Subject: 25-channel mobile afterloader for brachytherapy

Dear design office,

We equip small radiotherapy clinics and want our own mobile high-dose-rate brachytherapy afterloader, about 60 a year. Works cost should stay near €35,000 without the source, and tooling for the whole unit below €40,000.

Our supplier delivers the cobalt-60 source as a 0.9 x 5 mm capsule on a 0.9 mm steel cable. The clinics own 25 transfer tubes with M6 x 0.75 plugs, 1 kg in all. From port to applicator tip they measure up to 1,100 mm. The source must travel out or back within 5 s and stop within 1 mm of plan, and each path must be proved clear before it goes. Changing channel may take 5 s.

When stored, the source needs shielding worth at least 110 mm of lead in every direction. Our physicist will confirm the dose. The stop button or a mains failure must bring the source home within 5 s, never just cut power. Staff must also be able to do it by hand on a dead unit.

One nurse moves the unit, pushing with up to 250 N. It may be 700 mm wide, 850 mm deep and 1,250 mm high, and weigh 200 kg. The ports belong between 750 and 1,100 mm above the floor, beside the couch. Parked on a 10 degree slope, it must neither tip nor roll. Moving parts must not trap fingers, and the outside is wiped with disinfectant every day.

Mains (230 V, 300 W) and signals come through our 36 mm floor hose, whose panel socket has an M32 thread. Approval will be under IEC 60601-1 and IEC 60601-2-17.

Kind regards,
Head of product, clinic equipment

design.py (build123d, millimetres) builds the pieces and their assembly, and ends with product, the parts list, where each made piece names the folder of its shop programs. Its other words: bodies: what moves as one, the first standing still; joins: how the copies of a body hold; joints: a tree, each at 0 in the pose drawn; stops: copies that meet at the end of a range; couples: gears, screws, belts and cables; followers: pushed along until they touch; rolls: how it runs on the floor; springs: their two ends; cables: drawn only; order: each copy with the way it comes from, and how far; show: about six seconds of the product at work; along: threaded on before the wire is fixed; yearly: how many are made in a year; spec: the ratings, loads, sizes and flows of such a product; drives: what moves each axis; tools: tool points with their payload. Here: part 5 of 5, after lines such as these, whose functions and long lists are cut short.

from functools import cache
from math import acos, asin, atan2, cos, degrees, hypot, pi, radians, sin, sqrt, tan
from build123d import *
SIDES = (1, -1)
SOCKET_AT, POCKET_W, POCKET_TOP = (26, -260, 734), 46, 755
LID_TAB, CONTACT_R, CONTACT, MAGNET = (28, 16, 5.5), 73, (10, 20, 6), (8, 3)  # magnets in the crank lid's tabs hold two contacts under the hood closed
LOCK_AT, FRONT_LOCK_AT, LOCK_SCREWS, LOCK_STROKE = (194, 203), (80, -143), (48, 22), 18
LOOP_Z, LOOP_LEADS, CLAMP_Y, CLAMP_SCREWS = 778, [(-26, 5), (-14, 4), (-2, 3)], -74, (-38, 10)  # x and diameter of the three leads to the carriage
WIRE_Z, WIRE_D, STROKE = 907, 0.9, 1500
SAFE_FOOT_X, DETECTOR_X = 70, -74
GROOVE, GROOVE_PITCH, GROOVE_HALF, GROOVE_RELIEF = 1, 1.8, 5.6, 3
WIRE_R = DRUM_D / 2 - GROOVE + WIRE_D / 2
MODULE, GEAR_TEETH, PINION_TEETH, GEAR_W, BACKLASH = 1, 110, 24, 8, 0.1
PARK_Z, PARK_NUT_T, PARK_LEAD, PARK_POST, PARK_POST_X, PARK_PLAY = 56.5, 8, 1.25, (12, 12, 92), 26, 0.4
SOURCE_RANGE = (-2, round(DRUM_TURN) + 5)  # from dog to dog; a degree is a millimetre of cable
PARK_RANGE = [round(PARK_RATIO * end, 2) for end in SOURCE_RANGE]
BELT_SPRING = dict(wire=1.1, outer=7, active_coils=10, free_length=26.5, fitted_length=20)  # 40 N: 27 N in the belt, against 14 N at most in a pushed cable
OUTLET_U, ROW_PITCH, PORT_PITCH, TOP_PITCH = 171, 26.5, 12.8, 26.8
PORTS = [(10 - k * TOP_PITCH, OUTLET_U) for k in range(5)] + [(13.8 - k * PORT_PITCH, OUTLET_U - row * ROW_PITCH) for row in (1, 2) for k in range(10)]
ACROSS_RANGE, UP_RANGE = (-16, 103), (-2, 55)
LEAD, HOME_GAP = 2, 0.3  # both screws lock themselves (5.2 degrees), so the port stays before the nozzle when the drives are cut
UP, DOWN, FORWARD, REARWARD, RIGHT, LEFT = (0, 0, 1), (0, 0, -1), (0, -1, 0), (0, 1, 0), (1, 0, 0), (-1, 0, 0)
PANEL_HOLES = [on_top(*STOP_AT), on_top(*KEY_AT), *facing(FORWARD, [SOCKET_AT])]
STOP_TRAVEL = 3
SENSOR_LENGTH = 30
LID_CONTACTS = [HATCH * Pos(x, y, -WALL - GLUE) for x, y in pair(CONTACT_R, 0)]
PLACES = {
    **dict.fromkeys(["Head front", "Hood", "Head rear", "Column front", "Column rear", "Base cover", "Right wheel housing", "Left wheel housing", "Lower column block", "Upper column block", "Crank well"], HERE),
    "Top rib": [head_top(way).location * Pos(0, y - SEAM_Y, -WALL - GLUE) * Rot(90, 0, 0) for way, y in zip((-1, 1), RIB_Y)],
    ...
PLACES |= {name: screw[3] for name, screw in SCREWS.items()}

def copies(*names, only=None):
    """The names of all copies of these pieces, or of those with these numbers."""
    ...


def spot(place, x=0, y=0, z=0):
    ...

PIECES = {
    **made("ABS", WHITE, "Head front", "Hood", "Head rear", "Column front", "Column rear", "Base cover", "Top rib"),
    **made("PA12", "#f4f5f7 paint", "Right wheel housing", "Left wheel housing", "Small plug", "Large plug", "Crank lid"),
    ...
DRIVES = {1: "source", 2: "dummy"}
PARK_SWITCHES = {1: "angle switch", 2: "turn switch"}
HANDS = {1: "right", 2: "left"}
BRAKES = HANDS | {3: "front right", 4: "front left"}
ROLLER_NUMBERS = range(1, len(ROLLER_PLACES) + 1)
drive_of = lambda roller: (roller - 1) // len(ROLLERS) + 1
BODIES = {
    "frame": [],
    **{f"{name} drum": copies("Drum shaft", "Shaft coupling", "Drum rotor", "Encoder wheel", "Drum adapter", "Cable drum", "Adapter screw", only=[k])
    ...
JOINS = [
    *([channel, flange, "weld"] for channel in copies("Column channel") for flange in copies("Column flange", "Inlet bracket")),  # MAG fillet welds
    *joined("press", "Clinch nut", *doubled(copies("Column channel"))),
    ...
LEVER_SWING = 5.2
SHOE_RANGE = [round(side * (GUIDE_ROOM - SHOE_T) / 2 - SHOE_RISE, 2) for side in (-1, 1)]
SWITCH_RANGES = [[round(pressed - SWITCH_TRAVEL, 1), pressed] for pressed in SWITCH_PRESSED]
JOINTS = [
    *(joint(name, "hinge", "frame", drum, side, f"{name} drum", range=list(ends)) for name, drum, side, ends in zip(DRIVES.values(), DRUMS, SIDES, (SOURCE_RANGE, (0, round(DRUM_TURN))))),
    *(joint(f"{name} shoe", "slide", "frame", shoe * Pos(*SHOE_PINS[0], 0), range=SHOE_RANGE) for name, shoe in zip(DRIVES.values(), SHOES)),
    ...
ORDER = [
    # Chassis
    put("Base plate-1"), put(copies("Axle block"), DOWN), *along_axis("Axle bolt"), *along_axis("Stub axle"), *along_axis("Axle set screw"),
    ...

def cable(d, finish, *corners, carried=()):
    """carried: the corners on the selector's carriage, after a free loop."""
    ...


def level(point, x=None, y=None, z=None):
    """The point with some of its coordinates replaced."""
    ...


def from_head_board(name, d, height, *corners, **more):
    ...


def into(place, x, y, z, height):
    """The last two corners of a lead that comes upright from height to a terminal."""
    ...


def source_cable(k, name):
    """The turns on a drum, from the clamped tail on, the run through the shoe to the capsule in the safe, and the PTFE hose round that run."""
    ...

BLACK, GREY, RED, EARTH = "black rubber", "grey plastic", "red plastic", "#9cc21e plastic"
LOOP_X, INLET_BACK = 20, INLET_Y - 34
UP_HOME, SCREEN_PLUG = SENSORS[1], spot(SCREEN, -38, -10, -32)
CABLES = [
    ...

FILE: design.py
    from_head_board("up home", 3, 795, *((LOOP_LEADS[2][0], y, z) for y, z in ((26, 795), (-10, 795), (-50, LOOP_Z), (-96, LOOP_Z))), (LOOP_X + 15, -96, LOOP_Z),
                    carried=[spot(UP_HOME, 15, 104, 44), spot(UP_HOME, 0, 104, 44), spot(UP_HOME, z=44), spot(UP_HOME, z=SENSOR_LENGTH)]),
    from_head_board("detector", 4, WIRE_Z, (-163, -100, WIRE_Z), (DETECTOR_X - 12, -100, WIRE_Z)),
    from_head_board("lid", 3, 1020, level(spot(LID_CONTACTS[1], 0, 6), y=90, z=1020), *into(LID_CONTACTS[1], 0, 6, -CONTACT[2], 1020)),
    cable(3, GREY, *into(LID_CONTACTS[1], 0, -6, -CONTACT[2], 1020)[::-1], level(spot(LID_CONTACTS[1], 0, -6), y=110, z=1020), (165, 110, 1020),
          level(spot(LID_CONTACTS[0]), x=165, z=995), *into(LID_CONTACTS[0], 0, 0, -CONTACT[2], 995)),
    from_head_board("probe", 4, 815, (-146, -82, 815), (-146, -82, 762), (-60, -82, 762), (SOCKET_AT[0], -125, 762), level(SOCKET_AT, y=-125), spot(PANEL_HOLES[2], z=-24)),
    *(part for k, name in DRIVES.items() for part in source_cable(k, name)),
]

turn_for = lambda millimetres: round(degrees(millimetres / WIRE_R), 1)
product = {
    "name": "SagiNova HDR brachytherapy afterloader",
    "yearly": 60,
    "pieces": PIECES, "bodies": BODIES, "joins": JOINS, "joints": JOINTS,
    "stops": [*({"joint": "across", "at": end, "between": ["Carriage-1", pin]} for end, pin in zip(ACROSS_RANGE, copies("Stop pin"))),
              *({"joint": name, "at": end, "between": ["Park nut-1", dog]} for name, ends in (("source", SOURCE_RANGE), ("park nut", PARK_RANGE)) for end, dog in zip(ends, copies("Stop dog"))),
              *({"joint": f"{name} shoe", "at": end, "between": [f"Guide shoe-{k}", stop]} for (k, name), side in zip(DRIVES.items(), SIDES) for end, stop in zip(SHOE_RANGE, ("Wire guide-1", "Guide lid-1")[::side])),
              *({"joint": name, "at": end, "between": copies("Switch plunger", "Park switch", only=[k])} for k, name in PARK_SWITCHES.items() for end in SWITCH_RANGES[k - 1]),
              *({"joint": "up", "at": end, "between": ["Lift block-1", stop]} for end, stop in zip(UP_RANGE, ("Dowel-1", "Motor mount-1"))),
              *({"joint": f"{name} lever", "at": LEVER_SWING, "between": copies("Tension lever", "Spring seat", only=[k])} for k, name in DRIVES.items()),
              *({"joint": f"{hand} brake", "at": end, "between": copies("Lock plunger", "Floor lock", only=[k])} for k, hand in BRAKES.items() for end in (0, LOCK_STROKE)),
              *({"joint": "stop knob", "at": end, "between": copies("Stop knob", "Stop button")} for end in (0, STOP_TRAVEL))],
    "couples": [{"follows": "emergency rotor", "drive": "source", "ratio": -GEAR_TEETH / PINION_TEETH, "between": ["Pinion-1", "Drum gear-1"]},
                {"follows": "park nut", "drive": "emergency rotor", "ratio": -PARK_LEAD / 360, "between": ["Park nut-1", "Pinion-1"]},
                *({"follows": f"{name} shoe", "drive": name, "ratio": -GROOVE_PITCH / 360, "between": copies("Guide shoe", "Cable drum", only=[k])} for k, name in DRIVES.items()),
                {"follows": "across rotor", "drive": "across", "ratio": 360 / LEAD, "between": ["Across screw-1", "Across nut-1"]},
                {"follows": "up rotor", "drive": "up", "ratio": 360 / LEAD, "between": ["Up screw-1", "Up nut-1"]},
                *({"follows": f"roller {k}", "drive": DRIVES[drive_of(k)], "between": [f"Belt roller-{k}", f"Cable drum-{drive_of(k)}"], "belt": f"Belt-{drive_of(k)}", "crossed": True} for k in ROLLER_NUMBERS)],
    "followers": [{"joint": name, "between": [f"Switch plunger-{k}", cam], "toward": 1} for (k, name), cam in zip(PARK_SWITCHES.items(), ("Park cam-1", "Guide shoe-1"))],
    "springs": [{"copy": f"Belt spring-{k}", "from": [f"{name} lever", spot(place)], "to": ["frame", spot(place, z=BELT_SPRING["fitted_length"])]} for (k, name), place in zip(DRIVES.items(), PLACES["Belt spring"])],
    "rolls": {"along": [0, -1, 0], "wheels": [*([f"{hand} wheel", f"Tyre-{k}"] for k, hand in HANDS.items()), *([f"{hand} castor", f"Castor wheel-{k}"] for k, hand in HANDS.items())]},
    "drives": [*({"joint": name, "by": copies("Drum stator", "Drum rotor", only=[k]), "rated": 2, "peak": 3.2, "speed": turn_for(speed), "brake": False} for (k, name), speed in zip(DRIVES.items(), (450, 550))),
               *({"joint": name.lower(), "by": copies(f"{name} stator", f"{name} screw"), "rated": 90, "peak": 180, "speed": 15 * LEAD, "brake": False} for name in ("Across", "Up"))],
    "tools": [{"on": "Port plate-1", "at": spot(PLACES["Port socket"][0]), "payload_kg": 1}],  # 25 transfer tubes
    "cables": CABLES,
    "order": ORDER,
    "show": [{"move": {"roll": 250}, "seconds": 1}, {"move": {"across": -PORTS[24][0], "up": 2 * ROW_PITCH}, "seconds": 1.8},
             {"move": {"dummy": turn_for(STROKE - 10)}, "seconds": 1}, {"move": {"dummy": 0}, "seconds": 0.8},
             {"move": {"source": turn_for(STROKE - 10)}, "seconds": 1}, {"move": {"source": turn_for(STROKE - 50)}, "seconds": 0.5}, {"move": {"source": 0}, "seconds": 0.8},
             {"move": {"across": -PORTS[0][0], "up": 0}, "seconds": 1.8}],
    "spec": {"size": [None, None, 1100], "grams": 180000, "volts": 230, "watts": 300,
             "loads": [{"on": "Push handle-1", "newtons": 250, "way": list(FORWARD)}]},
}
